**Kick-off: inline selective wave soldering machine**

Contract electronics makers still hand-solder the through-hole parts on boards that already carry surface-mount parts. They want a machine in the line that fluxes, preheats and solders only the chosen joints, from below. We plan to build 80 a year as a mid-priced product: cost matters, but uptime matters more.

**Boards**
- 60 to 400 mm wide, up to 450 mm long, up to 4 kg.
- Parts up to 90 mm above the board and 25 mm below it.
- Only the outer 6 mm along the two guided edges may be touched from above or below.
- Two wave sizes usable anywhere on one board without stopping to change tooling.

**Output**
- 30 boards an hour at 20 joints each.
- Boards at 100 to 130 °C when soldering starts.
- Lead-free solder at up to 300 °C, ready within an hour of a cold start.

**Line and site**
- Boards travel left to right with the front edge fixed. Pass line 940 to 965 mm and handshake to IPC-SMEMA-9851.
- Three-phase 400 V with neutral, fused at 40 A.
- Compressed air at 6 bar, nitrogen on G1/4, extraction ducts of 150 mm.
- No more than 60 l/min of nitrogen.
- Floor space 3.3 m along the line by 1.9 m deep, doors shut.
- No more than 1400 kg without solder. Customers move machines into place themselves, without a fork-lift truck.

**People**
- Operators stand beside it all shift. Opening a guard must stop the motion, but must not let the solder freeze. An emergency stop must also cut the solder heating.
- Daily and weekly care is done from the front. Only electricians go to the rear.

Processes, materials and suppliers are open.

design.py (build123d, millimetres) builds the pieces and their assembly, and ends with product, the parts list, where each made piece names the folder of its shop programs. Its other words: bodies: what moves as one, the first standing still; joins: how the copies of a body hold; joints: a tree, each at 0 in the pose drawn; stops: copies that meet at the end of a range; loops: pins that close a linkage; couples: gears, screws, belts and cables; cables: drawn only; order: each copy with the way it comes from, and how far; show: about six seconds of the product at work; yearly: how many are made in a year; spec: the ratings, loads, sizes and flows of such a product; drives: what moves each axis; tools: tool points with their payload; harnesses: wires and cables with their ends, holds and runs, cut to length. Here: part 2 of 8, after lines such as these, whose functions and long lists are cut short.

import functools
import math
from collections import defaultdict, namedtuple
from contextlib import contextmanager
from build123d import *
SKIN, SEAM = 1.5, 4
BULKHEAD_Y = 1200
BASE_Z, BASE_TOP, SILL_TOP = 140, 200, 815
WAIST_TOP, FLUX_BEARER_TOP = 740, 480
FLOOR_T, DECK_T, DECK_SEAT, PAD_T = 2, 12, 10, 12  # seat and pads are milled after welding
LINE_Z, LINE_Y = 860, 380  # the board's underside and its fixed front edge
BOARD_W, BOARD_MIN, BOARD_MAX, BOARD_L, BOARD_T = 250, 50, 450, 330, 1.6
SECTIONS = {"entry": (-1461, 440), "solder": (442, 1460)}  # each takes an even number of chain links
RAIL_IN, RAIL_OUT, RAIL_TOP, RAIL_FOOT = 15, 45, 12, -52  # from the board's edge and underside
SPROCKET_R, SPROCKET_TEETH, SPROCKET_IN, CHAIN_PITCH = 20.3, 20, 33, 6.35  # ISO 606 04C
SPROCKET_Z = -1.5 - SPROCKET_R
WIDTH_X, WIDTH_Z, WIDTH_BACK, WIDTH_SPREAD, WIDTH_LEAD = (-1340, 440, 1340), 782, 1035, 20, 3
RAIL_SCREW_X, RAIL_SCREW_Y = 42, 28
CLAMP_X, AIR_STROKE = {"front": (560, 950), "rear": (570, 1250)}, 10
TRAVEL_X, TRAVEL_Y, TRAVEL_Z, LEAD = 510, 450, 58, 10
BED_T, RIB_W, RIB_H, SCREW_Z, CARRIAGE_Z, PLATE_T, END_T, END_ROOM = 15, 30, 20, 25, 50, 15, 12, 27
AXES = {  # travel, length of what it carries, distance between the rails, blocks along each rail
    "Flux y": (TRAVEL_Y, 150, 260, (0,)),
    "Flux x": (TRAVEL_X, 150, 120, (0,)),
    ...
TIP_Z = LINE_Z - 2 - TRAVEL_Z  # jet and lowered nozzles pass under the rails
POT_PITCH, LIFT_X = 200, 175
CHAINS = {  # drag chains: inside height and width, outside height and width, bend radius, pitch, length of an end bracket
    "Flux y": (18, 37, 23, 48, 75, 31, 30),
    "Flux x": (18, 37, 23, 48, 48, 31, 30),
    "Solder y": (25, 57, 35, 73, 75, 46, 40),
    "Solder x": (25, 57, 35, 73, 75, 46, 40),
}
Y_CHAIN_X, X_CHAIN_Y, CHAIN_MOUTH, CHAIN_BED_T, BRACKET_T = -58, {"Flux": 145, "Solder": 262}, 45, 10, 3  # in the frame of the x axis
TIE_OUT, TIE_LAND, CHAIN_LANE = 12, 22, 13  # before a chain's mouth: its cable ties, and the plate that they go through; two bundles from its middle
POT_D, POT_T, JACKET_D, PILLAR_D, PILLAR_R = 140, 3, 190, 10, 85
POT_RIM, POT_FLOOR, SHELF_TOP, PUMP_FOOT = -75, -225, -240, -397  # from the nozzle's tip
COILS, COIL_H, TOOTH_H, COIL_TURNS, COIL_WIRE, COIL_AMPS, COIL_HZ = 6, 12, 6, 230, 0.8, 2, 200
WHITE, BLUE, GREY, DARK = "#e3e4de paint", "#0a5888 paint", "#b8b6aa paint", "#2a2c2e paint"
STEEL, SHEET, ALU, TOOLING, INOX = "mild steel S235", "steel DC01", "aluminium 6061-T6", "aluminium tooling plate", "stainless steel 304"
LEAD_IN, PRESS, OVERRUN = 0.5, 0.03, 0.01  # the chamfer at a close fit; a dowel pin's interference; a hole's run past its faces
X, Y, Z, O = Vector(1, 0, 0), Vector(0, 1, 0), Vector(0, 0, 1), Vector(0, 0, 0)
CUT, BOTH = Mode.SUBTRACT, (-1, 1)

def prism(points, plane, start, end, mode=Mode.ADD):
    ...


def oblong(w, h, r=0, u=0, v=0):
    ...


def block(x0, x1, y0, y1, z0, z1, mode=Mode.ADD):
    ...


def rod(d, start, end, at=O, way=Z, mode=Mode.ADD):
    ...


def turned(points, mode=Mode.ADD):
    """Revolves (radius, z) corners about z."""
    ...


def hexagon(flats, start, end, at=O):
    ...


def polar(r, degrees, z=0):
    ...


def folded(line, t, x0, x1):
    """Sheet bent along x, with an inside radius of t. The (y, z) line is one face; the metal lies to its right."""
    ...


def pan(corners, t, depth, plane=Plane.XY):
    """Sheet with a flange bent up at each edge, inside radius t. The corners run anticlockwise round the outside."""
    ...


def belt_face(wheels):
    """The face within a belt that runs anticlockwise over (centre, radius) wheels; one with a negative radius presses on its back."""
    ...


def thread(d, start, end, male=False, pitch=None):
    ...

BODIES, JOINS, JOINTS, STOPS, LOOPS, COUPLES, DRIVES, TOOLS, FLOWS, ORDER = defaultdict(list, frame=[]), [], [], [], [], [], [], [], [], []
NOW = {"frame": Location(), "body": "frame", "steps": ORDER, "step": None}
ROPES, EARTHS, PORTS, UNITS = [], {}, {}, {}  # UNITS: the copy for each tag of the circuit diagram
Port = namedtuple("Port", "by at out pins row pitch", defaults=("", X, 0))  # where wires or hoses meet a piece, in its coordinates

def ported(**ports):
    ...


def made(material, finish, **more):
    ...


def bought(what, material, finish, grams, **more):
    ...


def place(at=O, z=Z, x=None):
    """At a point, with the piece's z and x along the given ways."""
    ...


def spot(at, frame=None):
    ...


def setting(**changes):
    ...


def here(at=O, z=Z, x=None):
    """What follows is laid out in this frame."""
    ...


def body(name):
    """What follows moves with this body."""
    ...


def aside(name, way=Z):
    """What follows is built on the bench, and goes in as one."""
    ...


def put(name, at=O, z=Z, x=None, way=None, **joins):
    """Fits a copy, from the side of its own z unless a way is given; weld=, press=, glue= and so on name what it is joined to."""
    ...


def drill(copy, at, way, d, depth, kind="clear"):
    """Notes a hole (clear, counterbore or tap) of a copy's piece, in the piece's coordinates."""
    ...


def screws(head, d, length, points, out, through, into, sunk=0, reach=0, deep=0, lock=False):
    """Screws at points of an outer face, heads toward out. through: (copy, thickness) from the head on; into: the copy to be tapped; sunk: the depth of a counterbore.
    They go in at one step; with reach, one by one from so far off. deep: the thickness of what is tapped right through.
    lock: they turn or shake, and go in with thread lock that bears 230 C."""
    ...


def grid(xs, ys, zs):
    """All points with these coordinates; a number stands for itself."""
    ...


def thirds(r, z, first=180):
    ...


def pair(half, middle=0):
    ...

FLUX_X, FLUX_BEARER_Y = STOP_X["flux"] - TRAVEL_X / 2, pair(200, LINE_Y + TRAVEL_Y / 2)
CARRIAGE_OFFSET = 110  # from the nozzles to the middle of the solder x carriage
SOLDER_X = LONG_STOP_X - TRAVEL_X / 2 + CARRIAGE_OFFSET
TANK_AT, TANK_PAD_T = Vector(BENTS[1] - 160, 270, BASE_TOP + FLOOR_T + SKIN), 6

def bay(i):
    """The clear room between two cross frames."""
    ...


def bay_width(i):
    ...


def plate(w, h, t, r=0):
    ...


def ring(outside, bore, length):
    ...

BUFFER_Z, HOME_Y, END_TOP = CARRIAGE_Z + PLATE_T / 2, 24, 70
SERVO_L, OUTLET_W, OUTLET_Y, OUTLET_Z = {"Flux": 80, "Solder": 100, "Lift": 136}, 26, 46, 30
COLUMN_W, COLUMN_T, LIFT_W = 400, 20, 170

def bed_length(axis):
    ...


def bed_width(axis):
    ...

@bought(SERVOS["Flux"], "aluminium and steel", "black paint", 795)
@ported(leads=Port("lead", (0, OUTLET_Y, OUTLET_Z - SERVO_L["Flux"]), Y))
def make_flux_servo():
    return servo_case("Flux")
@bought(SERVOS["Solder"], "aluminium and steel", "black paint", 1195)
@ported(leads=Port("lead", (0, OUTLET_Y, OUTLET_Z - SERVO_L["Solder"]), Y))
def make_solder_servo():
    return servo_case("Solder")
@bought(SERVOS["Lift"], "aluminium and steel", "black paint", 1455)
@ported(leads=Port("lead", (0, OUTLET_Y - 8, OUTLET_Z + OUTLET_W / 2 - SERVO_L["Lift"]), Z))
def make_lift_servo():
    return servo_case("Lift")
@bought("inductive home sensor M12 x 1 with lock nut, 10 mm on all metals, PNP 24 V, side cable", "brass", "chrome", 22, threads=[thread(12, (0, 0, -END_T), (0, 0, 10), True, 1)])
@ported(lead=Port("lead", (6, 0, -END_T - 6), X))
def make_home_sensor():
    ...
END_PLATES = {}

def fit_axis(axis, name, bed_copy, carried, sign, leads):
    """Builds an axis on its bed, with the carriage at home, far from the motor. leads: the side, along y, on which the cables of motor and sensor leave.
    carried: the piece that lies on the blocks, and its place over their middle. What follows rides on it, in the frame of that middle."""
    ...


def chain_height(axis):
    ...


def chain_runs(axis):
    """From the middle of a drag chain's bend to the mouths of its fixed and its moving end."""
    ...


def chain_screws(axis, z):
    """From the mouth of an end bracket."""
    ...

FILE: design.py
def drag_chain(axis):
    (hi, wi, ho, wo, r, pitch, bracket), runs, top = CHAINS[axis], chain_runs(axis), chain_height(axis)
    with BuildPart() as chain:
        for h, w, mode in ((ho, wo, Mode.ADD), (hi, wi, CUT)):
            with BuildSketch(Plane.XZ, mode=Mode.PRIVATE) as band, Locations((runs[0], top / 2)):
                Circle(r + h / 2)
                Circle(r - h / 2, mode=CUT)
                Rectangle(top, top, align=(Align.MAX, Align.CENTER), mode=CUT)
                for run, side in zip(runs, BOTH):
                    with Locations((-run / 2, side * r)):
                        Rectangle(run, h)
            extrude(band.sketch, amount=w / 2, both=True, mode=mode)
        bend = round(math.pi * r / pitch)
        links = [Pos(runs[0] - pitch * (k + 0.5), 0, top / 2 + side * r) for run, side in zip(runs, BOTH) for k in range(int((run - bracket) / pitch))]
        with Locations(*links, *[Pos(runs[0], 0, top / 2) * Rot(0, 180 * (k + 0.5) / bend, 0) * Pos(0, 0, r) for k in range(bend)]):
            Box(0.45 * pitch, wi, 1.5 * ho, mode=CUT)  # between the cross bars
        block(0, bracket, *pair(wi / 2), ho / 2, ho, CUT)
        block(runs[0] - runs[1], runs[0] - runs[1] + bracket, *pair(wo), top - ho, top, CUT)  # here its last link is hinged to the towed bracket
        for at in chain_screws(axis, 0):
            rod(10, 0, 7, at)
    return chain.part


def bought_chain(axis):
    hi, wi, _, _, r, pitch, bracket = CHAINS[axis]
    length = sum(chain_runs(axis)) + math.pi * r
    return bought(f"drag chain {hi} x {wi} inside, R {r}, {round((length - 2 * bracket) / pitch)} links, with fixed end bracket", "PA6-GF30", "black plastic", round(length * (0.92 if hi > 20 else 0.37)))


@bought_chain("Flux y")
def make_flux_y_drag_chain():
    return drag_chain("Flux y")


@bought_chain("Flux x")
def make_flux_x_drag_chain():
    return drag_chain("Flux x")


@bought_chain("Solder y")
def make_solder_y_drag_chain():
    return drag_chain("Solder y")


@bought_chain("Solder x")
def make_solder_x_drag_chain():
    return drag_chain("Solder x")


Y_CHAIN_Z = {"Flux": CHAIN_BED_T - PAD_T - 2 * BED_T - CARRIAGE_Z, "Solder": DECK_T - DECK_SEAT - 2 * BED_T - CARRIAGE_Z}
CHAIN_PLAY = 1  # between the links and their driver


def towed_bracket(axis):
    hi, wi, ho, wo, _, _, length = CHAINS[axis]
    with BuildPart() as bracket:  # hangs under its driver, from the chain's mouth along x
        block(0, length, *pair(wo / 2), -ho - CHAIN_PLAY, 0)
        block(0, length, *pair(wi / 2), -ho - CHAIN_PLAY, (hi - ho) / 2 - CHAIN_PLAY, CUT)
        for at in chain_screws(axis, 0):
            rod(10, -7, 0, at)
    return bracket.part


@bought("moving end bracket for a drag chain 18 x 37, with inserts M4", "PA6-GF30", "black plastic", 14)
def make_flux_chain_bracket():
    return towed_bracket("Flux x")


@bought("moving end bracket for a drag chain 25 x 57, with inserts M4", "PA6-GF30", "black plastic", 45)
def make_solder_chain_bracket():
    return towed_bracket("Solder x")


def fit_towed_bracket(axis, driver):
    bracket = put(f"{axis.split()[0]} chain bracket", way=-Z * 40)
    screws("Button", 4, 10, chain_screws(axis, BRACKET_T), Z, [(driver, BRACKET_T)], bracket, deep=7, lock=True)


def arm_z(family):
    """The underside of what tows a y chain."""
    return Y_CHAIN_Z[family] + chain_height(f"{family} y") + CHAIN_PLAY


def chain_tray(family):
    """Hangs on the back of an x bed: the x chain lies in it, and its arm tows the y chain."""
    axis, t = f"{family} x", BRACKET_T
    length, back, lip = bed_length(axis), bed_width(axis) / 2, X_CHAIN_Y[family] + CHAINS[axis][3] / 2 + 6
    under, land = arm_z(family), back + CHAIN_MOUTH + TIE_LAND
    with BuildPart() as tray:
        folded([(back, -12), (back, RIB_H), (lip, RIB_H), (lip, RIB_H + 18)], t, 25, length)
        block(*pair(45, length / 2), back, back + 2 * t + 2, -BED_T, RIB_H, CUT)  # passes the y axis's buffer
        block(22, 25, back, back + t, -12, RIB_H - 2 * t - 2)
        folded([(back, -12), (back, under + t), (land, under + t)], t, -15, 22)
        tip = Y_CHAIN_X - CHAINS[axis][3] / 2
        prism([(tip, back + 2 * t + 2, 3), (-15, back + 2 * t + 2), (-15, land), (tip, land, 3)], Plane.XY, under, under + t)
    return tray.part


@made(SHEET, DARK)
def make_flux_chain_tray():
    return chain_tray("Flux")


@made(SHEET, DARK)
def make_solder_chain_tray():
    return chain_tray("Solder")


@contextmanager
def fit_table(family, x, z, seats, seat_points, seat_t, chain_seat):
    """A y axis whose bed lies at height z, its motor at the rear, and across it an x axis that is centred on x and covered by a drip pan; each has a drag chain."""
    lower, upper = f"{family} y", f"{family} x"
    length, back = bed_length(upper), bed_width(upper) / 2
    with here((x, LINE_Y + TRAVEL_Y / 2 + bed_length(lower) / 2, z + BED_T), x=-Y):
        lower_bed = put(f"{lower} bed", way=[Z * 5, -Y * 1000])
        for seat, points in zip(seats, seat_points):
            screws("Cap", 6, 16, [(bed_length(lower) / 2 + u, v, 0) for u, v in points], Z, [(lower_bed, BED_T)], seat, 7, deep=seat_t)
        with fit_axis(lower, lower.lower(), lower_bed, (f"{upper} bed", (0, -length / 2, 0), Z, Y), -1, -1) as upper_bed, here((0, -length / 2, 0), x=Y):
            with aside(f"{family.lower()} chain tray", Y):
                tray = put(f"{family} chain tray")
                with here((Y_CHAIN_X, back + CHAIN_MOUTH, arm_z(family)), x=-Y):
                    fit_towed_bracket(lower, tray)
            screws("Button", 5, 10, grid((60, length - 160), back + BRACKET_T, 0), Y, [(tray, BRACKET_T)], upper_bed, lock=True)
            with fit_axis(upper, upper.lower(), upper_bed, (f"{family} carriage", -Z * PLATE_T), 1, 1) as carriage:
                with body(lower.lower()), here((-TRAVEL_X / 2, 0, END_TOP - CARRIAGE_Z - PLATE_T)):
                    cover = put(f"{family} axis cover")
                    for end, u in zip(END_PLATES[upper.lower()], pair((length + END_T) / 2)):
                        screws("Button", 4, 8, grid(u, pair(11), SKIN), Z, [(cover, SKIN)], end, lock=True)
                yield carriage
                with here((-CHAIN_MOUTH, X_CHAIN_Y[family], driver_z(upper))):
                    fit_towed_bracket(upper, f"{family} chain driver-1")
            with here((length / 2 - CHAIN_MOUTH, X_CHAIN_Y[family], RIB_H)):
                screws("Button", 4, 10, chain_screws(upper, -BRACKET_T), -Z, [(tray, BRACKET_T)], put(f"{upper} drag chain", way=[X * (150 if x > 0 else 60), Z * 25, Y * 100]), deep=7)
            fixed, moving = chain_runs(lower)
            with body("frame"), here((Y_CHAIN_X, back + CHAIN_MOUTH - moving + fixed, Y_CHAIN_Z[family]), x=-Y):
                screws("Button", 4, 12, chain_screws(lower, 7), Z, [(put(f"{lower} drag chain", way=-Y * 150), 7)], chain_seat, reach=80, deep=DECK_T if x > 0 else CHAIN_BED_T)


# ---------------------------------------------------------------- Fluxer
# Air at 0.5 to 1 bar drives flux from the tank through filter and flow meter to the jet.

STACK = 2 * (BED_T + CARRIAGE_Z) + PLATE_T
JET_H, BRIDGE_L, METER_Y, COVER_W, COVER_RIM, COVER_OVER = 70, 90, 55, 146, 12, END_T + 6
DRIP_TRAY_Y, DRIP_TRAY_RIM = (120, BULKHEAD_Y - 10), 20
BRIDGE_H = TIP_Z - JET_H - (FLUX_BEARER_TOP + PAD_T + STACK)
TANK_LID, TANK_PORT_R, G_EIGHTH = 195, 48, (9.73, 0.907)  # ISO 228 G1/8


def driver_z(axis):
    """The underside of what tows an x chain, over the carriage."""
    return RIB_H + chain_height(axis) + CHAIN_PLAY - CARRIAGE_Z - PLATE_T


@made(TOOLING, "aluminium")
def make_flux_carriage():
    return plate(AXES["Flux x"][1], LIFT_W, PLATE_T, 5)


@made(INOX, "stainless steel")
def make_flux_axis_cover():
    with BuildPart() as cover:  # always under the jet, it keeps falling flux off the screws and rails
        pan(oblong(bed_length("Flux x") + 2 * COVER_OVER, COVER_W), SKIN, COVER_RIM)
    return cover.part


@made(INOX, "stainless steel")
def make_flux_drip_tray():
    with BuildPart() as tray:  # holds 15 litres; its corners, like those of the axis covers, are sealed
        pan(oblong(bay_width(0) - 10, DRIP_TRAY_Y[1] - DRIP_TRAY_Y[0]), SKIN, DRIP_TRAY_RIM)
    return tray.part


@made(INOX, "stainless steel")
def make_tank_pad():
    return ring(180, 0, TANK_PAD_T)


@made(INOX, "stainless steel")
def make_jet_bridge():
    half = LIFT_W / 2 + BRACKET_T
    with BuildPart() as bridge:
        folded([(-half, -PLATE_T), (-half, BRIDGE_H), (half, BRIDGE_H), (half, -PLATE_T)], BRACKET_T, *pair(BRIDGE_L / 2))
    return bridge.part


@made(INOX, "stainless steel")
def make_flux_chain_driver():
    leg, under = LIFT_W / 2 + BRACKET_T, driver_z("Flux x")
    with BuildPart() as driver:
        folded([(leg, under - 27), (leg, under + BRACKET_T), (X_CHAIN_Y["Flux"] + 25, under + BRACKET_T)], BRACKET_T, -CHAIN_MOUTH - TIE_LAND, 0)
    return driver.part


@bought("drop-jet flux valve 24 V 6 W, orifice 0.13, 30 x 70, inlet for hose 4, plug M8", "stainless steel 316", "stainless steel", 260)
@ported(coil=Port("M8 3", (-24, 0, 16), -X), inlet=Port("fitting", (28, 0, 16), X))
def make_drop_jet():
    with BuildPart() as jet:
        turned([(0, 0), (26, 0), (26, 4), (15, 4), (15, 38), (14, 39), (15, 40), (15, JET_H - 2, 1), (3, JET_H - 2), (1.5, JET_H), (0, JET_H)])
        rod(9, -24, 28, (0, 0, 16), X)  # the coil's socket and the flux inlet
        rod(4, 16, 28, (0, 0, 16), X, CUT)
    return jet.part


@bought("thermal flux flow meter 0 to 40 ml/min, 24 V, for hose 4, plug M8", "stainless steel 316", "dark grey plastic", 90)
@ported(plug=Port("M8 3", (-28, 0, 32), -X), inlet=Port("fitting", (-30, 0, 16), -X), outlet=Port("fitting", (30, 0, 16), X))
def make_flux_flow_meter():
    with BuildPart() as meter:
        prism(oblong(40, 44, 3), Plane.XY, 0, 4)
        prism(oblong(40, 22, 3), Plane.XY, 4, 40)
        rod(9, -30, 30, (0, 0, 16), X)
        rod(9, -28, 0, (0, 0, 32), X)
        rod(4, -30, 30, (0, 0, 16), X, CUT)
    return meter.part


@bought("flux pressure tank 2 l, 4 bar, with dip tube, relief valve, level sensor and foot ring", "stainless steel 316", "stainless steel", 3400,
        threads=[thread(G_EIGHTH[0], (-TANK_PORT_R, 0, TANK_LID), (-TANK_PORT_R, 0, TANK_LID - 10), pitch=G_EIGHTH[1])])
@ported(air=Port("fitting", (0, TANK_PORT_R, TANK_LID + 16), Z), level=Port("lead", (110, 0, 30), X))
def make_flux_tank():
    outlet, inlet = -X * TANK_PORT_R, Y * TANK_PORT_R
    with BuildPart() as tank:
        turned([(0, 0), (85, 0), (85, 3), (65, 3), (65, TANK_LID - 20), (70, TANK_LID - 20), (70, TANK_LID, 3), (20, TANK_LID), (20, TANK_LID + 20, 3), (0, TANK_LID + 20)])
        rod(126, 5, TANK_LID - 15, mode=CUT)
        rod(8, 10, TANK_LID - 15, outlet)
        rod(4, 10, TANK_LID, outlet, mode=CUT)
        rod(G_EIGHTH[0], TANK_LID - 10, TANK_LID, outlet, mode=CUT)
        hexagon(12, TANK_LID, TANK_LID + 16, inlet)  # air, hose 6
        rod(6, TANK_LID - 15, TANK_LID + 16, inlet, mode=CUT)
        hexagon(14, TANK_LID, TANK_LID + 32, -outlet)  # relief valve
        rod(18, 63.5, 110, Z * 30, X)  # capacitive level sensor
    return tank.part


@bought("flux filter 10 um, G1/8, outlet for hose 4", "stainless steel 316", "stainless steel", 70, threads=[thread(G_EIGHTH[0], O, (0, 0, -7), True, G_EIGHTH[1])])
@ported(outlet=Port("fitting", (0, 0, 50), Z))
def make_flux_filter():
    with BuildPart() as piece:
        turned([(0, -7), (G_EIGHTH[0] / 2, -7), (G_EIGHTH[0] / 2, 0), (9, 0), (9, 38, 2), (4.5, 38), (4.5, 50), (0, 50)])
        hexagon(19, 0, 8)
        rod(4, -7, 50, mode=CUT)
    return piece.part


def fit_fluxer(f):
    with aside("flux drip tray", [Z * 70, -Y * 1200]):
        f["drip tray"] = put("Flux drip tray", (sum(bay(0)) / 2, sum(DRIP_TRAY_Y) / 2, BASE_TOP + FLOOR_T), glue=f["floors"][0])  # bedded in silicone
        pad = put("Tank pad", TANK_AT, weld=f["drip tray"])
    with here(TANK_AT + Z * TANK_PAD_T):
        tank = put("Flux tank")
        screws("Button", 5, 8, thirds(77, 3), Z, [(tank, 3)], pad, deep=TANK_PAD_T)
        put("Flux filter", (-TANK_PORT_R, 0, TANK_LID))
    holes = [[(u, v) for v in pair(95)] for u in (200, -200)]
    with fit_table("Flux", FLUX_X, FLUX_BEARER_TOP + PAD_T, f["pads"], holes, PAD_T, f["chain bed"]) as carriage:
        with aside("flux head", [Z * 200]):
            bridge = put("Jet bridge")
            put("Flux chain driver", way=Y, weld=bridge)  # spot welds
            jet = put("Drop jet", Z * BRIDGE_H)
            screws("Button", 4, 8, grid(0, pair(20.5), BRIDGE_H + 4), Z, [(jet, 4)], bridge, reach=90, lock=True)
            screws("Button", 4, 8, grid(0, pair(16.5, METER_Y), BRIDGE_H + 4), Z, [(put("Flux flow meter", (0, METER_Y, BRIDGE_H)), 4)], bridge, reach=90, lock=True)
        for side in BOTH:
            screws("Button", 5, 10, grid(pair(BRIDGE_L / 2 - 10), side * (LIFT_W / 2 + BRACKET_T), -PLATE_T / 2), Y * side, [(bridge, BRACKET_T)], carriage, lock=True)
        TOOLS.append({"on": jet, "at": spot(Z * (BRIDGE_H + JET_H)), "payload_kg": 0.5})


# ---------------------------------------------------------------- Solder station: two pots, each with an induction pump and a lift
# Six coils on three phases, 2 A at 200 Hz and 200 V, send a field down the gap between well and riser core. It gives about 8 kPa;
# a wave of 5 mm, 96 mm over the bath, takes 6.6 kPa. The heater melts 13 kg in 35 minutes, and about 500 W keep it at 300 C.
# The well loses about 3 W/m K to the stator. A second loop holds its foot at 300 C with 50 W, so that its middle stays over 270 C;
# the pump starts only when bath and foot are both molten.

TABLE_TOP = BASE_TOP + DECK_SEAT + STACK
LIFT_FACE, COLUMN_BACK = LIFT_X - CARRIAGE_Z - PLATE_T, LIFT_X + BED_T + COLUMN_T
LIFT_RISE, COLUMN_FOOT, PAN_W = 6, 20, COLUMN_W - 10  # lifts and column stand clear of the drip pan
LIFT_TOP = TIP_Z + SHELF_TOP + LIFT_RISE + TRAVEL_Z + END_ROOM - TABLE_TOP  # the motor end of a lift's bed, over the table
CABLE_BAR_D, CABLE_BAR_X, CABLE_BAR_Z = 10, 80, 28
SHIELD_X, SHIELD_HALF, SHIELD_TOP = (114, 182), POT_PITCH / 2 + 38 + SKIN, LIFT_TOP + END_T + SERVO_L["Lift"] + 4.5
SHELF_UNDER, STATOR_H = SHELF_TOP - PLATE_T, COILS * (COIL_H + TOOTH_H) + TOOTH_H
STATOR_FOOT = SHELF_UNDER - 2 - STATOR_H
TITANIUM, COVER_T, FLANGE_T, GUSSET_T = "titanium grade 2", 5, 4, 12
WALL_TOP, COVER_TOP = POT_RIM - FLANGE_T, POT_RIM + COVER_T
WELL_D, WELL_BORE, CORE_D, CORE_FOOT, CORE_TOP, CORE_GUIDE_H = 44, 40, 36, PUMP_FOOT + 11, POT_FLOOR + 10, 8
RISER_D, RISER_BORE, RISER_PITCH, RISER_THREAD, RISER_TOP_Z, SPIDER_W = 16, 12, 1, 12, -40, 10
RISER_FOOT, NOZZLE_FOOT, NOZZLE_BORE, NARROW_BORE, SOCKET_DEPTH, SHROUD_SEAT = CORE_TOP - RISER_THREAD, RISER_TOP_Z - RISER_THREAD, 6, 4, RISER_THREAD + 4, 40
NOZZLE_D, NOZZLE_SHANK, NOZZLE_FLATS, NOZZLE_FLATS_Z, COLLAR_D, COLLAR_TOP = 20, 26, 14, -34, 48, COVER_TOP + 10
COVER_D, CATCH_RIM, HATCH_D, HATCH_AT = JACKET_D - 2 * SKIN - 1, 8.8, 30, polar(46, 135)
WELL_HEATER_D, WELL_HEATER_H, WELL_LEADS = 62, 21, 100
HOUSING_D, HOUSING_BORE, HOUSING_LIP, HOUSING_FOOT, LEAD_R = 120, 104.4, 90, 4, 73
INSULATION_D, INSULATION_BORE, CORE_FLATS = JACKET_D - 4, POT_D + 14, CORE_D + 1
PORT_R, TUBE_ANGLE, PROBE_ANGLE = 48, 30, 90
COVER_TUBE_D, COVER_TUBE_WALL, COVER_TUBE_R = 6, 1, 12
COVER_TUBE = [(0, -12), (0, COVER_TUBE_R), (60, COVER_TUBE_R), (60, -45)]  # from the top of the cover, outward and up
WARMER = [COVER_TUBE[0], (0, -130), (-34, -130), (-34, COVER_TUBE[0][1])]
HOSE_R, HOSE_HOLE = PORT_R + COVER_TUBE[-1][0], 20
TOOTH_R, YOKE_R, STACK_W = 24, 50.1, 28
COIL_D, COIL_LEADS = 85, (115, 135, 155, 205, 225, 245)  # the angle at which the leads of each coil come out, between the cores
COIL_NETS = ("U U2", "V2 V", "W W2", "STAR U2", "V2 STAR", "STAR W2")  # start and finish of each coil: +U, -V, +W, -U, +V, -W from below, in star
POT_BOX_W, POT_BOX_L, POT_BOX_H, POT_BOX_X, POT_LANE = 30, 160, 42, -78, 71  # leads and hose pass between the pump and the shelf's cheeks
CAMERA_KNEE, CAMERA_TILT, CAMERA_AT, FEEDER_AT = 44, 35, 74, (COLUMN_BACK - 50, 235)
CAMERA_WAY = Vector(0, -math.cos(math.radians(CAMERA_TILT)), math.sin(math.radians(CAMERA_TILT)))


@made(TOOLING, "aluminium")
def make_solder_carriage():
    return plate(AXES["Solder x"][1], COLUMN_W, PLATE_T)


@made(TOOLING, "aluminium")
def make_lift_column():
    return plate(COLUMN_W, LIFT_TOP - COLUMN_FOOT, COLUMN_T)


@made(INOX, "stainless steel")
def make_solder_axis_cover():
    x, y = bed_length("Solder x") / 2 + COVER_OVER, PAN_W / 2
    with BuildPart() as cover:  # always under both pots, it keeps solder and dross off the screws and rails; one corner passes the y chain's arm
        pan([(-x, -y), (x, -y), (x, y), (130 - x, y), (-x, 105)], SKIN, COVER_RIM)
    return cover.part


@made(ALU, "aluminium")
def make_cable_bar():
    return ring(CABLE_BAR_D, 0, COLUMN_W + 2 * GUSSET_T)


@made(INOX, "stainless steel")
def make_lift_heat_shield():
    with BuildPart() as shield:  # bright sheet: it shades the lift motors and the camera from the top heater
        folded([(-SHIELD_HALF, LIFT_TOP), (-SHIELD_HALF, SHIELD_TOP), (SHIELD_HALF, SHIELD_TOP), (SHIELD_HALF, LIFT_TOP)], SKIN, *SHIELD_X)
    return shield.part


@made(ALU, "aluminium")
def make_column_gusset():
    with BuildPart() as gusset:
        prism([(0, -PLATE_T - 3, 3), (0, 260, 3), (-100, 260, 3), (-150, 10, 5), (-150, -PLATE_T - 3, 3)], Plane.XY, *pair(GUSSET_T / 2))
    return gusset.part


@made(SHEET, DARK)
def make_solder_chain_driver():
    leg, under, mouth = COLUMN_W / 2 + GUSSET_T, driver_z("Solder x"), CARRIAGE_OFFSET - CHAIN_MOUTH
    with BuildPart() as driver:
        folded([(X_CHAIN_Y["Solder"] + 37, under), (leg, under), (leg, under + 35)], BRACKET_T, mouth - TIE_LAND, COLUMN_BACK - 40)
    return driver.part


@made(SHEET, DARK)
def make_camera_bracket():
    tip = Z * CAMERA_KNEE + CAMERA_WAY * (CAMERA_AT + 21)
    with BuildPart() as bracket:
        folded([(0, -45), (0, CAMERA_KNEE), (tip.Y, tip.Z)], BRACKET_T, -15, 15)
    return bracket.part


@bought("process camera 29 x 29 x 42 with wide-angle lens, USB 5 V 2 W", "aluminium", "black paint", 150)
@ported(lead=Port("lead", (14.5, 12, 14.5), X))
def make_process_camera():
    with BuildPart() as camera:  # looks along -y
        prism(oblong(29, 29, 2, 0, 14.5), Plane.XZ, -21, 21)
        rod(27, 21, 51, Z * 14.5, -Y)
        rod(22, 49, 51, Z * 14.5, -Y, CUT)
    return camera.part


@bought("solder wire feeder 24 V 5 W with reel of 1 kg, wire 1.5, outlet for a liner 4", "aluminium and steel", "aluminium", 1600)
@ported(lead=Port("lead", (0, -35, 16), -Y), outlet=Port("fitting", (0, -45, 36), -Y))
def make_wire_feeder():
    with BuildPart() as feeder:
        prism([(-46, -35, 5), (46, -35, 5), (46, 20, 5), (15, 100, 8), (-15, 100, 8), (-46, 20, 5)], Plane.XY, 0, 3)
        prism(oblong(60, 70, 4), Plane.XY, 3, 50)  # geared motor and feed rollers
        rod(8, -45, 42, Z * 36, Y)
        rod(4, 35, 45, Z * 36, -Y, CUT)
        for d, start, end in ((18, 3, 76), (66, 6, 9), (56, 9, 64), (66, 64, 67)):
            rod(d, start, end, Y * 85)
    return feeder.part


@made(TOOLING, "aluminium")
def make_lift_carriage():
    return plate(AXES["Lift"][1], LIFT_W, PLATE_T)


@made(TOOLING, "aluminium")
def make_pot_shelf():
    with BuildPart() as shelf:
        prism([(-JACKET_D / 2, -LIFT_W / 2, 20), (LIFT_FACE, -LIFT_W / 2), (LIFT_FACE, LIFT_W / 2), (-JACKET_D / 2, LIFT_W / 2, 20)], Plane.XY, -PLATE_T, 0)
        rod(60, -PLATE_T, 0, mode=CUT)
        rod(11, -PLATE_T, 0, X * LEAD_R, mode=CUT)  # the heater's leads
        for angle in pair(TUBE_ANGLE):
            rod(HOSE_HOLE, -PLATE_T, 0, polar(HOSE_R, angle), mode=CUT)  # the nitrogen hose and the probes' leads
    return shelf.part


@bought("die-cast terminal box 160 x 42 x 30 with 20 ceramic terminals, glands and a union for hose 6", "aluminium", "grey paint", 310)
@ported(cables=Port("lead", (-POT_BOX_W / 2 - 6, 12, -21), -X), supply=Port("fitting", (-POT_BOX_W / 2 - 6, -12, -21), -X), pump=Port("screw", (0, 0, -POT_BOX_H - 6), -Z, " ".join(COIL_NETS), -Y, 6),
        level=Port("screw", (POT_BOX_W / 2 + 6, -POT_LANE, -12), X, "", Y, 2), bath=Port("screw", (POT_BOX_W / 2 + 6, POT_LANE, -12), X, "", Y, 2),
        gas=Port("fitting", (POT_BOX_W / 2 + 6, -POT_LANE, -32), X), heater=Port("lead", (POT_BOX_W / 2 + 6, POT_LANE, -32), X), well=Port("lead", (0, POT_LANE, -POT_BOX_H - 6), -Z))
def make_pot_terminal_box():
    with BuildPart() as box:  # here the pot's heat-proof leads meet the cables of the drag chains
        prism(oblong(POT_BOX_W, POT_BOX_L, 2), Plane.XY, -POT_BOX_H, 0)
        for port in PORTS["Pot terminal box"].values():
            rod(13, -7, 0, port.at, port.out)
        prism(oblong(14, 76, 1), Plane.XY, -POT_BOX_H - 6, -POT_BOX_H)
        sockets("Pot terminal box")
        rod(11, -6, 0, -X * (PILLAR_R + POT_BOX_X), mode=CUT)  # clears a pillar's screw
    return box.part


@made(ALU, "aluminium")
def make_shelf_cheek():
    with BuildPart() as cheek:
        prism([(PLATE_T, -1, 3), (-140, -1, 3), (-140, -20, 5), (-15, -145, 5), (PLATE_T, -145, 3)], Plane.XY, -3, 3)
    return cheek.part


def insulation(bore, length, *more):
    with BuildPart() as piece:
        add(ring(INSULATION_D, bore, length))
        for at in (*thirds(PILLAR_R, 0), *more):
            rod(PILLAR_D + 1, 0, length, at, mode=CUT)
    return piece.part


@made("ceramic fibre board", "white")
def make_pot_base_insulation():
    return insulation(WELL_D + 6, POT_FLOOR - SHELF_TOP, X * LEAD_R)


@made("ceramic fibre board", "white")
def make_pot_wall_insulation():
    return insulation(INSULATION_BORE, WALL_TOP - POT_FLOOR - 1)


@made(INOX, "stainless steel")
def make_pot_jacket():
    return ring(JACKET_D, JACKET_D - 2 * SKIN, COVER_TOP + CATCH_RIM - SHELF_TOP)  # its rim keeps beads of solder on the cover, whose tubes hold it down


@made("stainless steel 303", "stainless steel")
def make_pot_pillar():
    return ring(PILLAR_D, 0, WALL_TOP - SHELF_TOP)


@made(TITANIUM, "titanium")
def make_pot_wall():
    return ring(POT_D, POT_D - 2 * POT_T, WALL_TOP - POT_FLOOR - POT_T)


@made(TITANIUM, "titanium")
def make_pot_floor():
    return ring(POT_D - 1, WELL_BORE + 0.5, POT_T)


@made(TITANIUM, "titanium")
def make_pot_flange():
    with BuildPart() as flange:
        add(ring(COVER_D, POT_D - 12, FLANGE_T))
        with PolarLocations(POT_D / 2 - 5.5, 3, 180):
            Box(10, SPIDER_W + 0.4, 4 * FLANGE_T, mode=CUT)  # the spider's arms lie here, on the wall and under the cover
    return flange.part


@made(TITANIUM, "titanium")
def make_pump_well():
    return ring(WELL_D, WELL_BORE, POT_FLOOR - PUMP_FOOT - POT_T)


@made(TITANIUM, "titanium")
def make_well_floor():
    return ring(WELL_D - 0.5, 0, POT_T)


@bought("mica band heater 140 x 100, 230 V 1200 W, wedge clamp, axial leads, with the thermocouple of its thermal cut-out", INOX, "stainless steel", 520)
@ported(leads=Port("lead", (LEAD_R, 0, -50), -Z))
def make_pot_band_heater():
    with BuildPart() as heater:
        rod(POT_D + 7, 0, 100)
        block(-POT_D / 2 - 5.5, 0, -10, 10, 0, 100)  # the clamp
        rod(POT_D, 0, 100, mode=CUT)
        rod(5.5, -50, 20, X * LEAD_R)
    return heater.part


@bought("nozzle band heater 44 x 21, 230 V 150 W, wedge clamp, in an insulated cap, with thermocouple K", INOX, "stainless steel", 140)
@ported(leads=Port("lead", (WELL_HEATER_D / 2 + 4, 0, 8), X))
def make_well_heater():
    with BuildPart() as heater:
        turned([(0, -6), (WELL_HEATER_D / 2, -6, 2), (WELL_HEATER_D / 2, WELL_HEATER_H), (WELL_D / 2, WELL_HEATER_H), (WELL_D / 2, 0), (0, 0)])
        rod(9, WELL_D / 2 + 2, WELL_HEATER_D / 2 + 4, Z * 8, X)
    return heater.part


def riser_thread(start, end, male=False):
    return thread(RISER_D, (0, 0, start), (0, 0, end), male, RISER_PITCH)


@made(TITANIUM, "titanium", threads=[riser_thread(RISER_FOOT, CORE_TOP + 2, True), riser_thread(RISER_TOP_Z, NOZZLE_FOOT - 2, True)])
def make_riser():
    r, bore, seat = RISER_D / 2, RISER_BORE / 2, NOZZLE_FOOT + SOCKET_DEPTH
    with BuildPart() as riser:  # the nozzle seats on its nose, which sets the tip's height and keeps the solder out of the thread
        turned([(bore, RISER_FOOT), (r - 0.8, RISER_FOOT), (r, RISER_FOOT + 0.8), (r, RISER_TOP_Z - 0.8), (r - 0.8, RISER_TOP_Z), (r - 0.8, seat), (bore, seat)])
    return riser.part


@made(TITANIUM, "titanium")
def make_riser_spider():
    with BuildPart() as spider:  # centres the riser, and holds it down against the pump's pressure
        with PolarLocations(POT_D / 4 - 0.4, 3, 180):
            Box(POT_D / 2 - 0.8, SPIDER_W, FLANGE_T, align=(Align.CENTER, Align.CENTER, Align.MIN))
        rod(RISER_D + 10, 0, FLANGE_T)
        rod(RISER_D + 0.2, 0, FLANGE_T, mode=CUT)
    return spider.part


@made("nitriding steel 31CrMoV9", "grey steel", threads=[riser_thread(CORE_TOP, CORE_TOP - SOCKET_DEPTH)])
def make_riser_core():
    r, guide = CORE_D / 2, WELL_BORE / 2 - 0.3
    with BuildPart() as core:  # closes the pump's field; nitrided against the solder
        turned([(RISER_BORE / 2, CORE_FOOT), (guide - 1, CORE_FOOT), (guide, CORE_FOOT + 1), (guide, CORE_FOOT + CORE_GUIDE_H), (r, CORE_FOOT + CORE_GUIDE_H, 0.4),
                (r, CORE_TOP - 16), (r - 5, CORE_TOP), (RISER_BORE / 2, CORE_TOP)])
        prism(oblong(CORE_FLATS, CORE_FLATS), Plane.XY, CORE_FOOT, CORE_TOP, Mode.INTERSECT)  # four corners centre it in the well and let the solder past
    return core.part


def solder_nozzle(bore):
    r, tip = bore / 2, bore / 2 + 2
    with BuildPart() as nozzle:  # mild steel, tinned
        turned([(r, NOZZLE_FOOT), (NOZZLE_D / 2 - LEAD_IN, NOZZLE_FOOT), (NOZZLE_D / 2, NOZZLE_FOOT + LEAD_IN), (NOZZLE_D / 2, NOZZLE_FOOT + NOZZLE_SHANK),
                (tip, -14), (tip, 0, 0.8), (r, 0)])
        for side in BOTH:
            block(*pair(NOZZLE_D), side * NOZZLE_FLATS / 2, side * NOZZLE_D, NOZZLE_FLATS_Z, 0, CUT)  # for a spanner
    return nozzle.part


@made(STEEL, "tin", threads=[riser_thread(NOZZLE_FOOT, NOZZLE_FOOT + SOCKET_DEPTH)])
def make_solder_nozzle():
    return solder_nozzle(NOZZLE_BORE)


@made(STEEL, "tin", threads=[riser_thread(NOZZLE_FOOT, NOZZLE_FOOT + SOCKET_DEPTH)])
def make_narrow_solder_nozzle():
    return solder_nozzle(NARROW_BORE)


@made(TITANIUM, "titanium", threads=[thread(8, polar(PORT_R, angle, COVER_T), polar(PORT_R, angle), pitch=1) for angle in pair(PROBE_ANGLE)])
def make_pot_cover():
    with BuildPart() as cover:
        add(ring(COVER_D, SHROUD_SEAT, COVER_T))
        rod(HATCH_D, 0, COVER_T, HATCH_AT, mode=CUT)
        for angle in pair(TUBE_ANGLE):
            rod(COVER_TUBE_D + 0.2, 0, COVER_T, polar(PORT_R, angle), mode=CUT)
    return cover.part


@made("stainless steel 303", "stainless steel")
def make_skimming_lid():
    spigot, rim = HATCH_D / 2 - 0.25, HATCH_D / 2 + 3
    with BuildPart() as lid:  # lifted off to skim the dross and to add solder
        turned([(0, -COVER_T), (spigot - LEAD_IN, -COVER_T), (spigot, LEAD_IN - COVER_T), (spigot, 0), (rim, 0), (rim, 4), (6, 4), (6, 15, 1), (0, 15)])
    return lid.part


def bent_tube(line):
    with BuildPart() as piece:
        with BuildLine(Plane.XZ):
            FilletPolyline(*line, radius=COVER_TUBE_R)
        with BuildSketch(Plane.XY.offset(line[0][1])):
            Circle(COVER_TUBE_D / 2)
            Circle(COVER_TUBE_D / 2 - COVER_TUBE_WALL, mode=CUT)
        sweep()
    return piece.part


@made(TITANIUM, "titanium")
@ported(union=Port("fitting", (COVER_TUBE[-1][0], 0, COVER_TUBE[-1][1]), -Z))
def make_cover_tube():
    return bent_tube(COVER_TUBE)  # one of a cover's two leads the nitrogen, the other the solder wire


@made(TITANIUM, "titanium")
def make_nitrogen_warmer():
    return bent_tube(WARMER)  # 230 of it lie in the bath, and warm 25 l/min to about 210 C


@made(INOX, "stainless steel")
def make_nitrogen_shroud():
    spigot = SHROUD_SEAT / 2 - 0.15
    with BuildPart() as shroud:  # stays under the chain's lower run, so that the wave comes within 5 of a board's edge
        turned([(17, POT_RIM), (spigot - LEAD_IN, POT_RIM), (spigot, POT_RIM + LEAD_IN), (spigot, COVER_TOP), (COLLAR_D / 2, COVER_TOP), (COLLAR_D / 2, COLLAR_TOP),
                (18.5, COVER_TOP + 16), (17, -30), (12, -16), (10.5, -16), (15.5, -30), (17, COVER_TOP + 6)])
    return shroud.part


def bath_probe(d, length):
    with BuildPart() as probe:
        turned([(0, -length), (d / 2, -length, 0.4 * d), (d / 2, -6), (4, -6), (4, 0), (5, 0), (5, 14, 1), (0, 14)])
        hexagon(12, 0, 5)
        rod(5, 0, 25, Z * 10, X)
    return probe.part


PROBE_THREAD, PROBE_LEAD = [thread(8, O, (0, 0, -6), True, 1)], Port("lead", (25, 0, 10), X)


@bought("angled temperature probe K, titanium sheath 4 x 90, M8 x 1, glass-fibre cable, 500 C", TITANIUM, "stainless steel", 30, threads=PROBE_THREAD)
@ported(lead=PROBE_LEAD)
def make_bath_thermocouple():
    return bath_probe(4, 90)


@bought("angled solder level electrode 24 V, titanium needle 2 x 21 in ceramic, M8 x 1, glass-fibre cable", TITANIUM, "stainless steel", 22, threads=PROBE_THREAD)
@ported(lead=PROBE_LEAD)
def make_level_probe():
    return bath_probe(2, 21)


@made(ALU, "aluminium")
def make_pump_housing():
    r, bore, foot = HOUSING_D / 2, HOUSING_BORE / 2, STATOR_FOOT - HOUSING_FOOT
    with BuildPart() as housing:  # air and the coils' leads come in through the open foot
        turned([(HOUSING_LIP / 2, foot), (r, foot, 2), (r, SHELF_UNDER), (bore + LEAD_IN, SHELF_UNDER), (bore, SHELF_UNDER - LEAD_IN), (bore, STATOR_FOOT), (HOUSING_LIP / 2, STATOR_FOOT)])
        for angle in pair(45):
            rod(14, -HOUSING_D, HOUSING_D, Z * (SHELF_UNDER - 25), polar(1, angle), CUT)  # vents
    return housing.part


@bought("mica tube 48 x 45, cut to length", "mica sheet", "#b9a98a plastic", 50)
def make_pump_liner():
    return ring(2 * TOOTH_R - 0.1, WELL_D + 1, STATOR_H)


@made("electrical steel M400-50A", "grey steel")
def make_pump_core():
    with BuildPart() as comb:
        block(TOOTH_R, YOKE_R, *pair(STACK_W / 2), 0, STATOR_H)
        for k in range(COILS):
            block(TOOTH_R, COIL_D / 2 + 0.5, *pair(STACK_W / 2), TOOTH_H + k * (COIL_H + TOOTH_H), (k + 1) * (COIL_H + TOOTH_H), CUT)
    return comb.part


@made("copper winding", "copper")
@ported(leads=Port("lead", (COIL_D / 2, 0, COIL_H / 2), X))
def make_pump_coil():
    return ring(COIL_D, 2 * TOOTH_R + 2, COIL_H - 0.4)  # wire of class 220, in glass tape


def fit_pot(name, carriage, outer):
    """In the frame of the nozzle's tip. outer: the side, along y, of its wire feeder."""
    with aside(f"{name} pot", -X):
        shelf = put("Pot shelf", Z * SHELF_TOP)
        with aside(f"{name} pump", -Z):
            housing = put("Pump housing")
            with aside(f"{name} stator"):  # glue: silicone varnish
                first = put("Pump core", Z * STATOR_FOOT, glue=housing)
                coils = [put("Pump coil", Z * (STATOR_FOOT + TOOTH_H + 0.2 + k * (COIL_H + TOOTH_H)), x=polar(1, angle), way=-X, glue=first) for k, angle in enumerate(COIL_LEADS)]
                for way in (Y, -X, -Y):
                    put("Pump core", Z * STATOR_FOOT, x=way, way=way, glue=[coils[0], housing])
                put("Pump liner", Z * STATOR_FOOT, way=Z * 130, glue=first)
        screws("Cap", 4, 20, thirds((HOUSING_D + HOUSING_BORE) / 4, SHELF_TOP, 0), Z, [(shelf, PLATE_T)], housing, 4.5)
        pillars = []
        for at in thirds(PILLAR_R, SHELF_TOP):
            pillars.append(put("Pot pillar", at))
            screws("Cap", 5, 20, [at - Z * PLATE_T], -Z, [(shelf, PLATE_T)], pillars[-1], reach=140)
        box = UNITS[f"X{5 + (outer < 0)}"] = put("Pot terminal box", (POT_BOX_X, 0, SHELF_UNDER), way=-Z)
        screws("Cap", 4, 50, grid(POT_BOX_X, pair(45), SHELF_UNDER - POT_BOX_H), -Z, [(box, POT_BOX_H)], shelf)
        put("Pot base insulation", Z * SHELF_TOP, way=Z * 180)
        put("Pot wall insulation", Z * POT_FLOOR, way=Z * 180)
        put("Pot jacket", Z * SHELF_TOP, way=Z * 180)
        with aside(f"{name} bath", Z * 350):  # TIG under argon, then tested for leaks
            floor = put("Pot floor", Z * POT_FLOOR)
            well = put("Pump well", Z * (PUMP_FOOT + POT_T), way=-Z, weld=floor)
            put("Well floor", Z * PUMP_FOOT, way=-Z, weld=well)
            wall = put("Pot wall", Z * (POT_FLOOR + POT_T), weld=floor)
            flange = put("Pot flange", Z * WALL_TOP, weld=wall)
            put("Pot band heater", Z * (POT_FLOOR + 10), way=-Z * 300, clamp=wall)
        put("Well heater", Z * PUMP_FOOT, x=polar(1, WELL_LEADS), way=-Z, clamp=well)
        with aside(f"{name} riser", Z * 340):
            riser = put("Riser")
            put("Riser spider", Z * WALL_TOP, weld=riser)
            put("Riser core", way=-Z)
        with aside(f"{name} cover", Z * 180):
            cover, gas = put("Pot cover", Z * POT_RIM), -outer * TUBE_ANGLE
            tubes = {angle: put("Cover tube", polar(PORT_R, angle, COVER_TOP), x=polar(1, angle), weld=cover) for angle in pair(TUBE_ANGLE)}
            put("Nitrogen warmer", polar(PORT_R, gas, COVER_TOP), x=polar(1, 1.5 * gas), way=-Z, weld=tubes[gas])  # its open end lies between the spider's arms
        for pillar, at in zip(pillars, thirds(PILLAR_R, COVER_TOP)):
            screws("Cap", 5, 16, [at], Z, [(cover, COVER_T), (flange, FLANGE_T)], pillar)
        for piece, side in zip(("Level probe", "Bath thermocouple"), BOTH):
            put(piece, polar(PORT_R, side * PROBE_ANGLE, COVER_TOP), x=polar(1, side * 15))
        nozzle = put("Narrow solder nozzle" if outer > 0 else "Solder nozzle")  # the rear pot makes the smaller wave
        put("Nitrogen shroud", rests=cover)
        put("Skimming lid", HATCH_AT + Z * COVER_TOP, rests=cover)
    for side in BOTH:
        cheek = put("Shelf cheek", (LIFT_FACE, side * (LIFT_W / 2 + 3), SHELF_TOP), -Y, way=Y * side)
        y = side * (LIFT_W / 2 + 6)
        screws("Cap", 5, 16, grid(LIFT_FACE + PLATE_T / 2, y, (SHELF_TOP - 20, SHELF_TOP - 130)), Y * side, [(cheek, 6)], carriage)
        screws("Cap", 5, 16, grid((-18, 90), y, SHELF_TOP - 8.5), Y * side, [(cheek, 6)], shelf)
    TOOLS.append({"on": nozzle, "at": spot(O), "payload_kg": 14})  # 1.85 litres of solder
    FLOWS.append({"of": "nitrogen", "bar": 0.1, "bore": 3, "in": spot(polar(HOSE_R, -outer * TUBE_ANGLE, COVER_TOP + COVER_TUBE[-1][1] + 2)), "out": spot((8.5, 0, -17))})


def fit_solder_station(f):
    holes, back = [(u, v) for u in pair(330) for v in pair(120)], COLUMN_BACK
    with fit_table("Solder", SOLDER_X, BASE_TOP + DECK_SEAT, [f["deck"]], [holes], DECK_SEAT, f["deck"]) as carriage, here(-X * CARRIAGE_OFFSET):
        gussets, flank = [], COLUMN_W / 2 + GUSSET_T
        for side in BOTH:
            gussets.append(put("Column gusset", (back, side * (flank - GUSSET_T / 2), 0), -Y, way=Z))
            screws("Cap", 6, 25, grid((back - 20, back - 135), side * flank, -PLATE_T / 2), Y * side, [(gussets[-1], GUSSET_T)], carriage)
        column = put("Lift column", (back - COLUMN_T, 0, (LIFT_TOP + COLUMN_FOOT) / 2), X, way=Z * 260)
        for side, gusset in zip(BOTH, gussets):
            screws("Cap", 6, 25, grid(back - COLUMN_T / 2, side * flank, (60, 185)), Y * side, [(gusset, GUSSET_T)], column)
        drill(gussets[1], (CABLE_BAR_X, flank, CABLE_BAR_Z), -Y, CABLE_BAR_D + 0.2, GUSSET_T)
        put("Cable bar", (CABLE_BAR_X, -flank, CABLE_BAR_Z), Y, way=Y * 2.1 * flank, glue=gussets)  # retaining compound
        for name, side in (("rear lift", 1), ("front lift", -1)):
            y = side * POT_PITCH / 2
            with aside(name, [-X * 5, Z * 450]):
                tip = NOW["frame"] * place((0, y, TIP_Z - TABLE_TOP))
                with here((LIFT_X, y, LIFT_TOP), -X, -Z):
                    lift_bed = put("Lift bed")
                    with fit_axis("Lift", name, lift_bed, ("Lift carriage", -Z * PLATE_T), -1, side) as lift, setting(frame=tip):
                        fit_pot(name, lift, side)
            screws("Cap", 6, 30, grid(back, pair(AXES["Lift"][2] / 2, y), pair(60, LIFT_TOP - bed_length("Lift") / 2)), X, [(column, COLUMN_T)], lift_bed)
        driver = put("Solder chain driver", way=Y)
        screws("Button", 5, 10, grid((back - 95, back - 55), flank + BRACKET_T, driver_z("Solder x") + 24), Y, [(driver, BRACKET_T)], gussets[1], deep=GUSSET_T, lock=True)
        with here((back, 0, LIFT_TOP), x=-Y):
            with aside("camera", Z * 220):
                bracket, up = put("Camera bracket"), CAMERA_WAY.cross(X)
                with here(Z * CAMERA_KNEE + CAMERA_WAY * CAMERA_AT + up * BRACKET_T, up):
                    screws("Button", 4, 8, grid(0, pair(12), -BRACKET_T), -Z, [(bracket, BRACKET_T)], put("Process camera"), lock=True)
            screws("Button", 5, 10, grid(0, BRACKET_T, (-35, -12)), Y, [(bracket, BRACKET_T)], column, lock=True)
        shield = put("Lift heat shield", way=Z * 160)
        for side, name in zip(BOTH, ("front lift", "rear lift")):
            screws("Button", 4, 8, grid(pair(26, sum(SHIELD_X) / 2), side * SHIELD_HALF, LIFT_TOP + END_T / 2), Y * side, [(shield, SKIN)], END_PLATES[name][0], lock=True)
        for side, gusset in zip(BOTH, gussets):
            with here((FEEDER_AT[0], side * flank, FEEDER_AT[1]), Y * side, X * -side):
                screws("Button", 5, 10, grid(pair(38), 0, 3), Z, [(put("Wire feeder"), 3)], gusset, reach=80, deep=GUSSET_T, lock=True)


# ---------------------------------------------------------------- Conveyor: four pin chains, each with its own motor
# A rail's frame lies at its start, on the board's edge and underside. hand is -1 at the front and 1 at the rear: the side of the edge that it lies on.

STEPPER, STEPPER_BOLT = "NEMA stepper motor 23, 56 x 56, D shaft 8, 1.2 N m, encoder", 47.14 / 2
CYLINDER, LEAD_SCREW = "compact air cylinder 16 x 10, FKM seals for 150 C, long rod end, inside thread M4, with heat-proof reed switch and two throttles for hose 4", "lead screw and nut Tr12 x 3, ends turned to 8"
WEB, TAP_RELIEF, CHAIN_IN, CHAIN_OUT = 6, 6, 3, 9
BRACKET_TOP, BRACKET_FOOT, BRACKET_DECK, ROD_OUT, PROBE_TOP, PROBE_OUT = 39, (21, 43), 8, 12, 30, 73  # all stand outside the board's edge
SENSOR_KNEE, SENSOR_TILT, SENSOR_REACH, SENSOR_SCREW_Z = 28, 35, 48, -21  # sensors look in at a slant
SENSOR_ARM = Vector(0, math.cos(math.radians(SENSOR_TILT)), math.sin(math.radians(SENSOR_TILT)))
PEDESTAL_W, PEDESTAL_T, PEDESTAL_Y, CARRIER_T = 100, RAIL_OUT - RAIL_IN, LINE_Y - (RAIL_IN + RAIL_OUT) / 2, 37

WIDTH_SPAN, CARRIER_Y, PULLEY_R = WIDTH_BACK - PEDESTAL_Y, BOARD_W + RAIL_IN + RAIL_OUT, 13.95
CARRIER_FOOT, BUSH_SEAT, SHAFT_SEAT, BALL_BUSH_SEAT, STEPPER_PILOT, STEPPER_SHAFT = 24, 12, 16, 28.03, 38.2, 8  # NEMA 23 pilot
IDLER_BORE, STUD_L, STUD_SLOT, TAKE_UP, TOOTH_W, GRUB_Z = 18, 14, 5.8, 3, 2.8, 3.8  # an idler's stud slides 3 either way on its screw
SHOE_D, SHOE_L, SHOE_SCREW, SHOE_THROW, SHOE_TURN, BELT_T = 28, 48, Vector(30, -15), 9, 30, 1.2  # from a pulley, 30 along its belt and 15 up
SHOE_AT = SHOE_SCREW + polar(SHOE_THROW, SHOE_TURN)
WAVE_PROBE_X, WAVE_H, ROD_THREAD, ROD_END, FINGER_W, FINGER_IN, FINGER_LOW = 720, 5, 4, BRACKET_TOP - 10, 24, 4.5, 0.3
CHANNEL_X, CHANNEL_Y, LOOP_ARM = (WAVE_PROBE_X + 40, CLAMP_X["rear"][1] - 75), 34, 125
TRACK_Z, TOOTH_Z = (-7.6, -4.6), RAIL_IN - (CHAIN_IN + CHAIN_OUT) / 2
RETURN_Z, RETURN_TRACK_Z, RAMP_L, RAMP_R, RAMP_NOSE = -11.4, (-17.5, -14.5), 80, 20, (6, 2.4)  # the lower run is led up close under the upper, out of the nozzles' way
HANDOVER_D, HANDOVER_L, HANDOVER_Z, HANDOVER_X = 5, 24, -2.8, (28.5, 23)  # pins that carry the board beyond the driven sprocket and the idler
SLIDE_D, SLIDE_L, SLIDE_PLAY, SLIDE_WELL, RAIL_GROWTH = 8, 12, 0.1, 18, (-1, 4)  # a rail is fixed at the middle seat and grows over the outer one
GUIDE_PLAY, GUIDE_W, GUIDE_LEAD, GUIDE_Z, CHAIN_ROOF = 0.3, 2.2, 20, 0.4, 1.8  # the edge that guides a board, just over the pins
CLAMP_GAP, CLAMP_T = AIR_STROKE - 1, 4  # a clamp meets the board with stroke in hand
CLAMP_PROFILE = [(0.5, BOARD_T + CLAMP_GAP), (3.5, BOARD_T + CLAMP_GAP), (3.5, ROD_END), (0.5 - BRACKET_FOOT[0], ROD_END), (0.5 - BRACKET_FOOT[0], ROD_END - CLAMP_T), (0.5, ROD_END - CLAMP_T)]
TOOTH_GAP = ((-0.42, SPROCKET_R + 1.7, 0), (0, SPROCKET_R - 3.5, 1.7), (0.42, SPROCKET_R + 1.7, 0))  # share of a pitch, radius, rounding


def section_length(section):
    return SECTIONS[section][1] - SECTIONS[section][0]


def sprocket_places(section):
    """The driven sprocket, at the machine's end, then the idler."""
    places = (SPROCKET_IN, section_length(section) - SPROCKET_IN)
    return places if section == "entry" else places[::-1]


def rail_profile(hand):
    """The extrusion: a lip that guides the board's edge and keeps the chain from tipping, two tracks for the chain, and two T-slots outside."""
    slots = [(RAIL_OUT - d, z + h) for z in (-34, -8) for d, h in ((0, -3), (2, -3), (2, -5.5), (6, -5.5), (6, 5.5), (2, 5.5), (2, 3), (0, 3))]
    profile = [(RAIL_OUT, RAIL_TOP, 2), (GUIDE_PLAY, RAIL_TOP, 1), (GUIDE_PLAY, GUIDE_Z), (GUIDE_PLAY + GUIDE_W, GUIDE_Z), (GUIDE_PLAY + GUIDE_W, CHAIN_ROOF),
               (RAIL_IN, CHAIN_ROOF), (RAIL_IN, TRACK_Z[1]), (CHAIN_IN, TRACK_Z[1]), (CHAIN_IN, TRACK_Z[0]), (RAIL_IN, TRACK_Z[0]),
               (RAIL_IN, RETURN_TRACK_Z[1]), (CHAIN_IN, RETURN_TRACK_Z[1]), (CHAIN_IN, RETURN_TRACK_Z[0]), (RAIL_IN, RETURN_TRACK_Z[0]), (RAIL_IN, RAIL_FOOT), (RAIL_OUT, RAIL_FOOT, 2), *slots]
    return [(hand * d, *rest) for d, *rest in profile]


def guide_lead_in(hand):
    """The ends of the slant at which a board enters a rail."""
    return [(0, hand * (GUIDE_W - 0.2)), (GUIDE_LEAD, 0)]


def motor_bolts(section, hand):
    return grid(pair(STEPPER_BOLT, sprocket_places(section)[0]), hand * RAIL_IN, pair(STEPPER_BOLT, SPROCKET_Z))


def rail_ends(section):
    """The driven sprocket, then the idler, each with the way along x to the rail's middle."""
    return [(x, 1 if x == SPROCKET_IN else -1) for x in sprocket_places(section)]


def ramp_nose(x, inward):
    """The ends, as (x, z), of the bevel on which the chain climbs onto its lower track."""
    return [(x + inward * (RAMP_L - RAMP_NOSE[0]), RETURN_TRACK_Z[1] - RAMP_NOSE[1]), (x + inward * RAMP_L, RETURN_TRACK_Z[1])]


def slide_places(section):
    """The shoulder screw of a cold rail, then the ends of its slot."""
    outward = -rail_ends(section)[0][1]
    x = outward * (WIDTH_X[2] - RAIL_SCREW_X) - SECTIONS[section][0]
    return [x - outward * growth for growth in (0, *RAIL_GROWTH)]


def conveyor_rail(section, hand):
    length, driven, slot = section_length(section), sprocket_places(section)[0], (sum(slide_places(section)[1:]) / 2, hand * RAIL_SCREW_Y)
    with BuildPart() as rail:
        prism(rail_profile(hand), Plane.YZ, 0, length)
        prism([(0, 0), *guide_lead_in(hand)], Plane.XY, 0, RAIL_TOP, CUT)
        for x, inward in rail_ends(section):
            block(*pair(SPROCKET_IN, x), 0, hand * RAIL_IN, *TRACK_Z, CUT)  # the chain's tracks end short of the sprocket
            nose, end = ramp_nose(x, inward), x - inward * SPROCKET_IN
            prism([(end, RETURN_TRACK_Z[0]), (nose[0][0], RETURN_TRACK_Z[0]), *nose, (end, RETURN_TRACK_Z[1])], Plane.XZ, *sorted((0, -hand * RAIL_IN)), CUT)
        rod(SLIDE_WELL, RAIL_FOOT + SLIDE_L - SLIDE_PLAY, RAIL_TOP, slot, mode=CUT)
        with BuildSketch(Plane.XY.offset(RAIL_FOOT)), Locations(slot):
            SlotCenterToCenter(RAIL_GROWTH[1] - RAIL_GROWTH[0], SLIDE_D + SLIDE_PLAY)
        extrude(amount=SLIDE_L, mode=CUT)
        block(*pair(SPROCKET_IN, driven), hand * (RAIL_IN + WEB), hand * RAIL_OUT, RAIL_FOOT, RAIL_TOP, CUT)
        rod(STEPPER_PILOT, RAIL_IN, RAIL_IN + WEB, (driven, 0, SPROCKET_Z), Y * hand, CUT)
        for at in motor_bolts(section, hand):
            rod(TAP_RELIEF, 0, RAIL_IN, at, Y * -hand, CUT)
    return rail.part


def chain_loop(section, grow):
    span, nose = section_length(section) - 2 * SPROCKET_IN, Y * (RETURN_Z - SPROCKET_Z - RAMP_R)
    return belt_face([(O, SPROCKET_R + grow), (nose + X * RAMP_L, grow - RAMP_R), (nose + X * (span - RAMP_L), grow - RAMP_R), (X * span, SPROCKET_R + grow)])
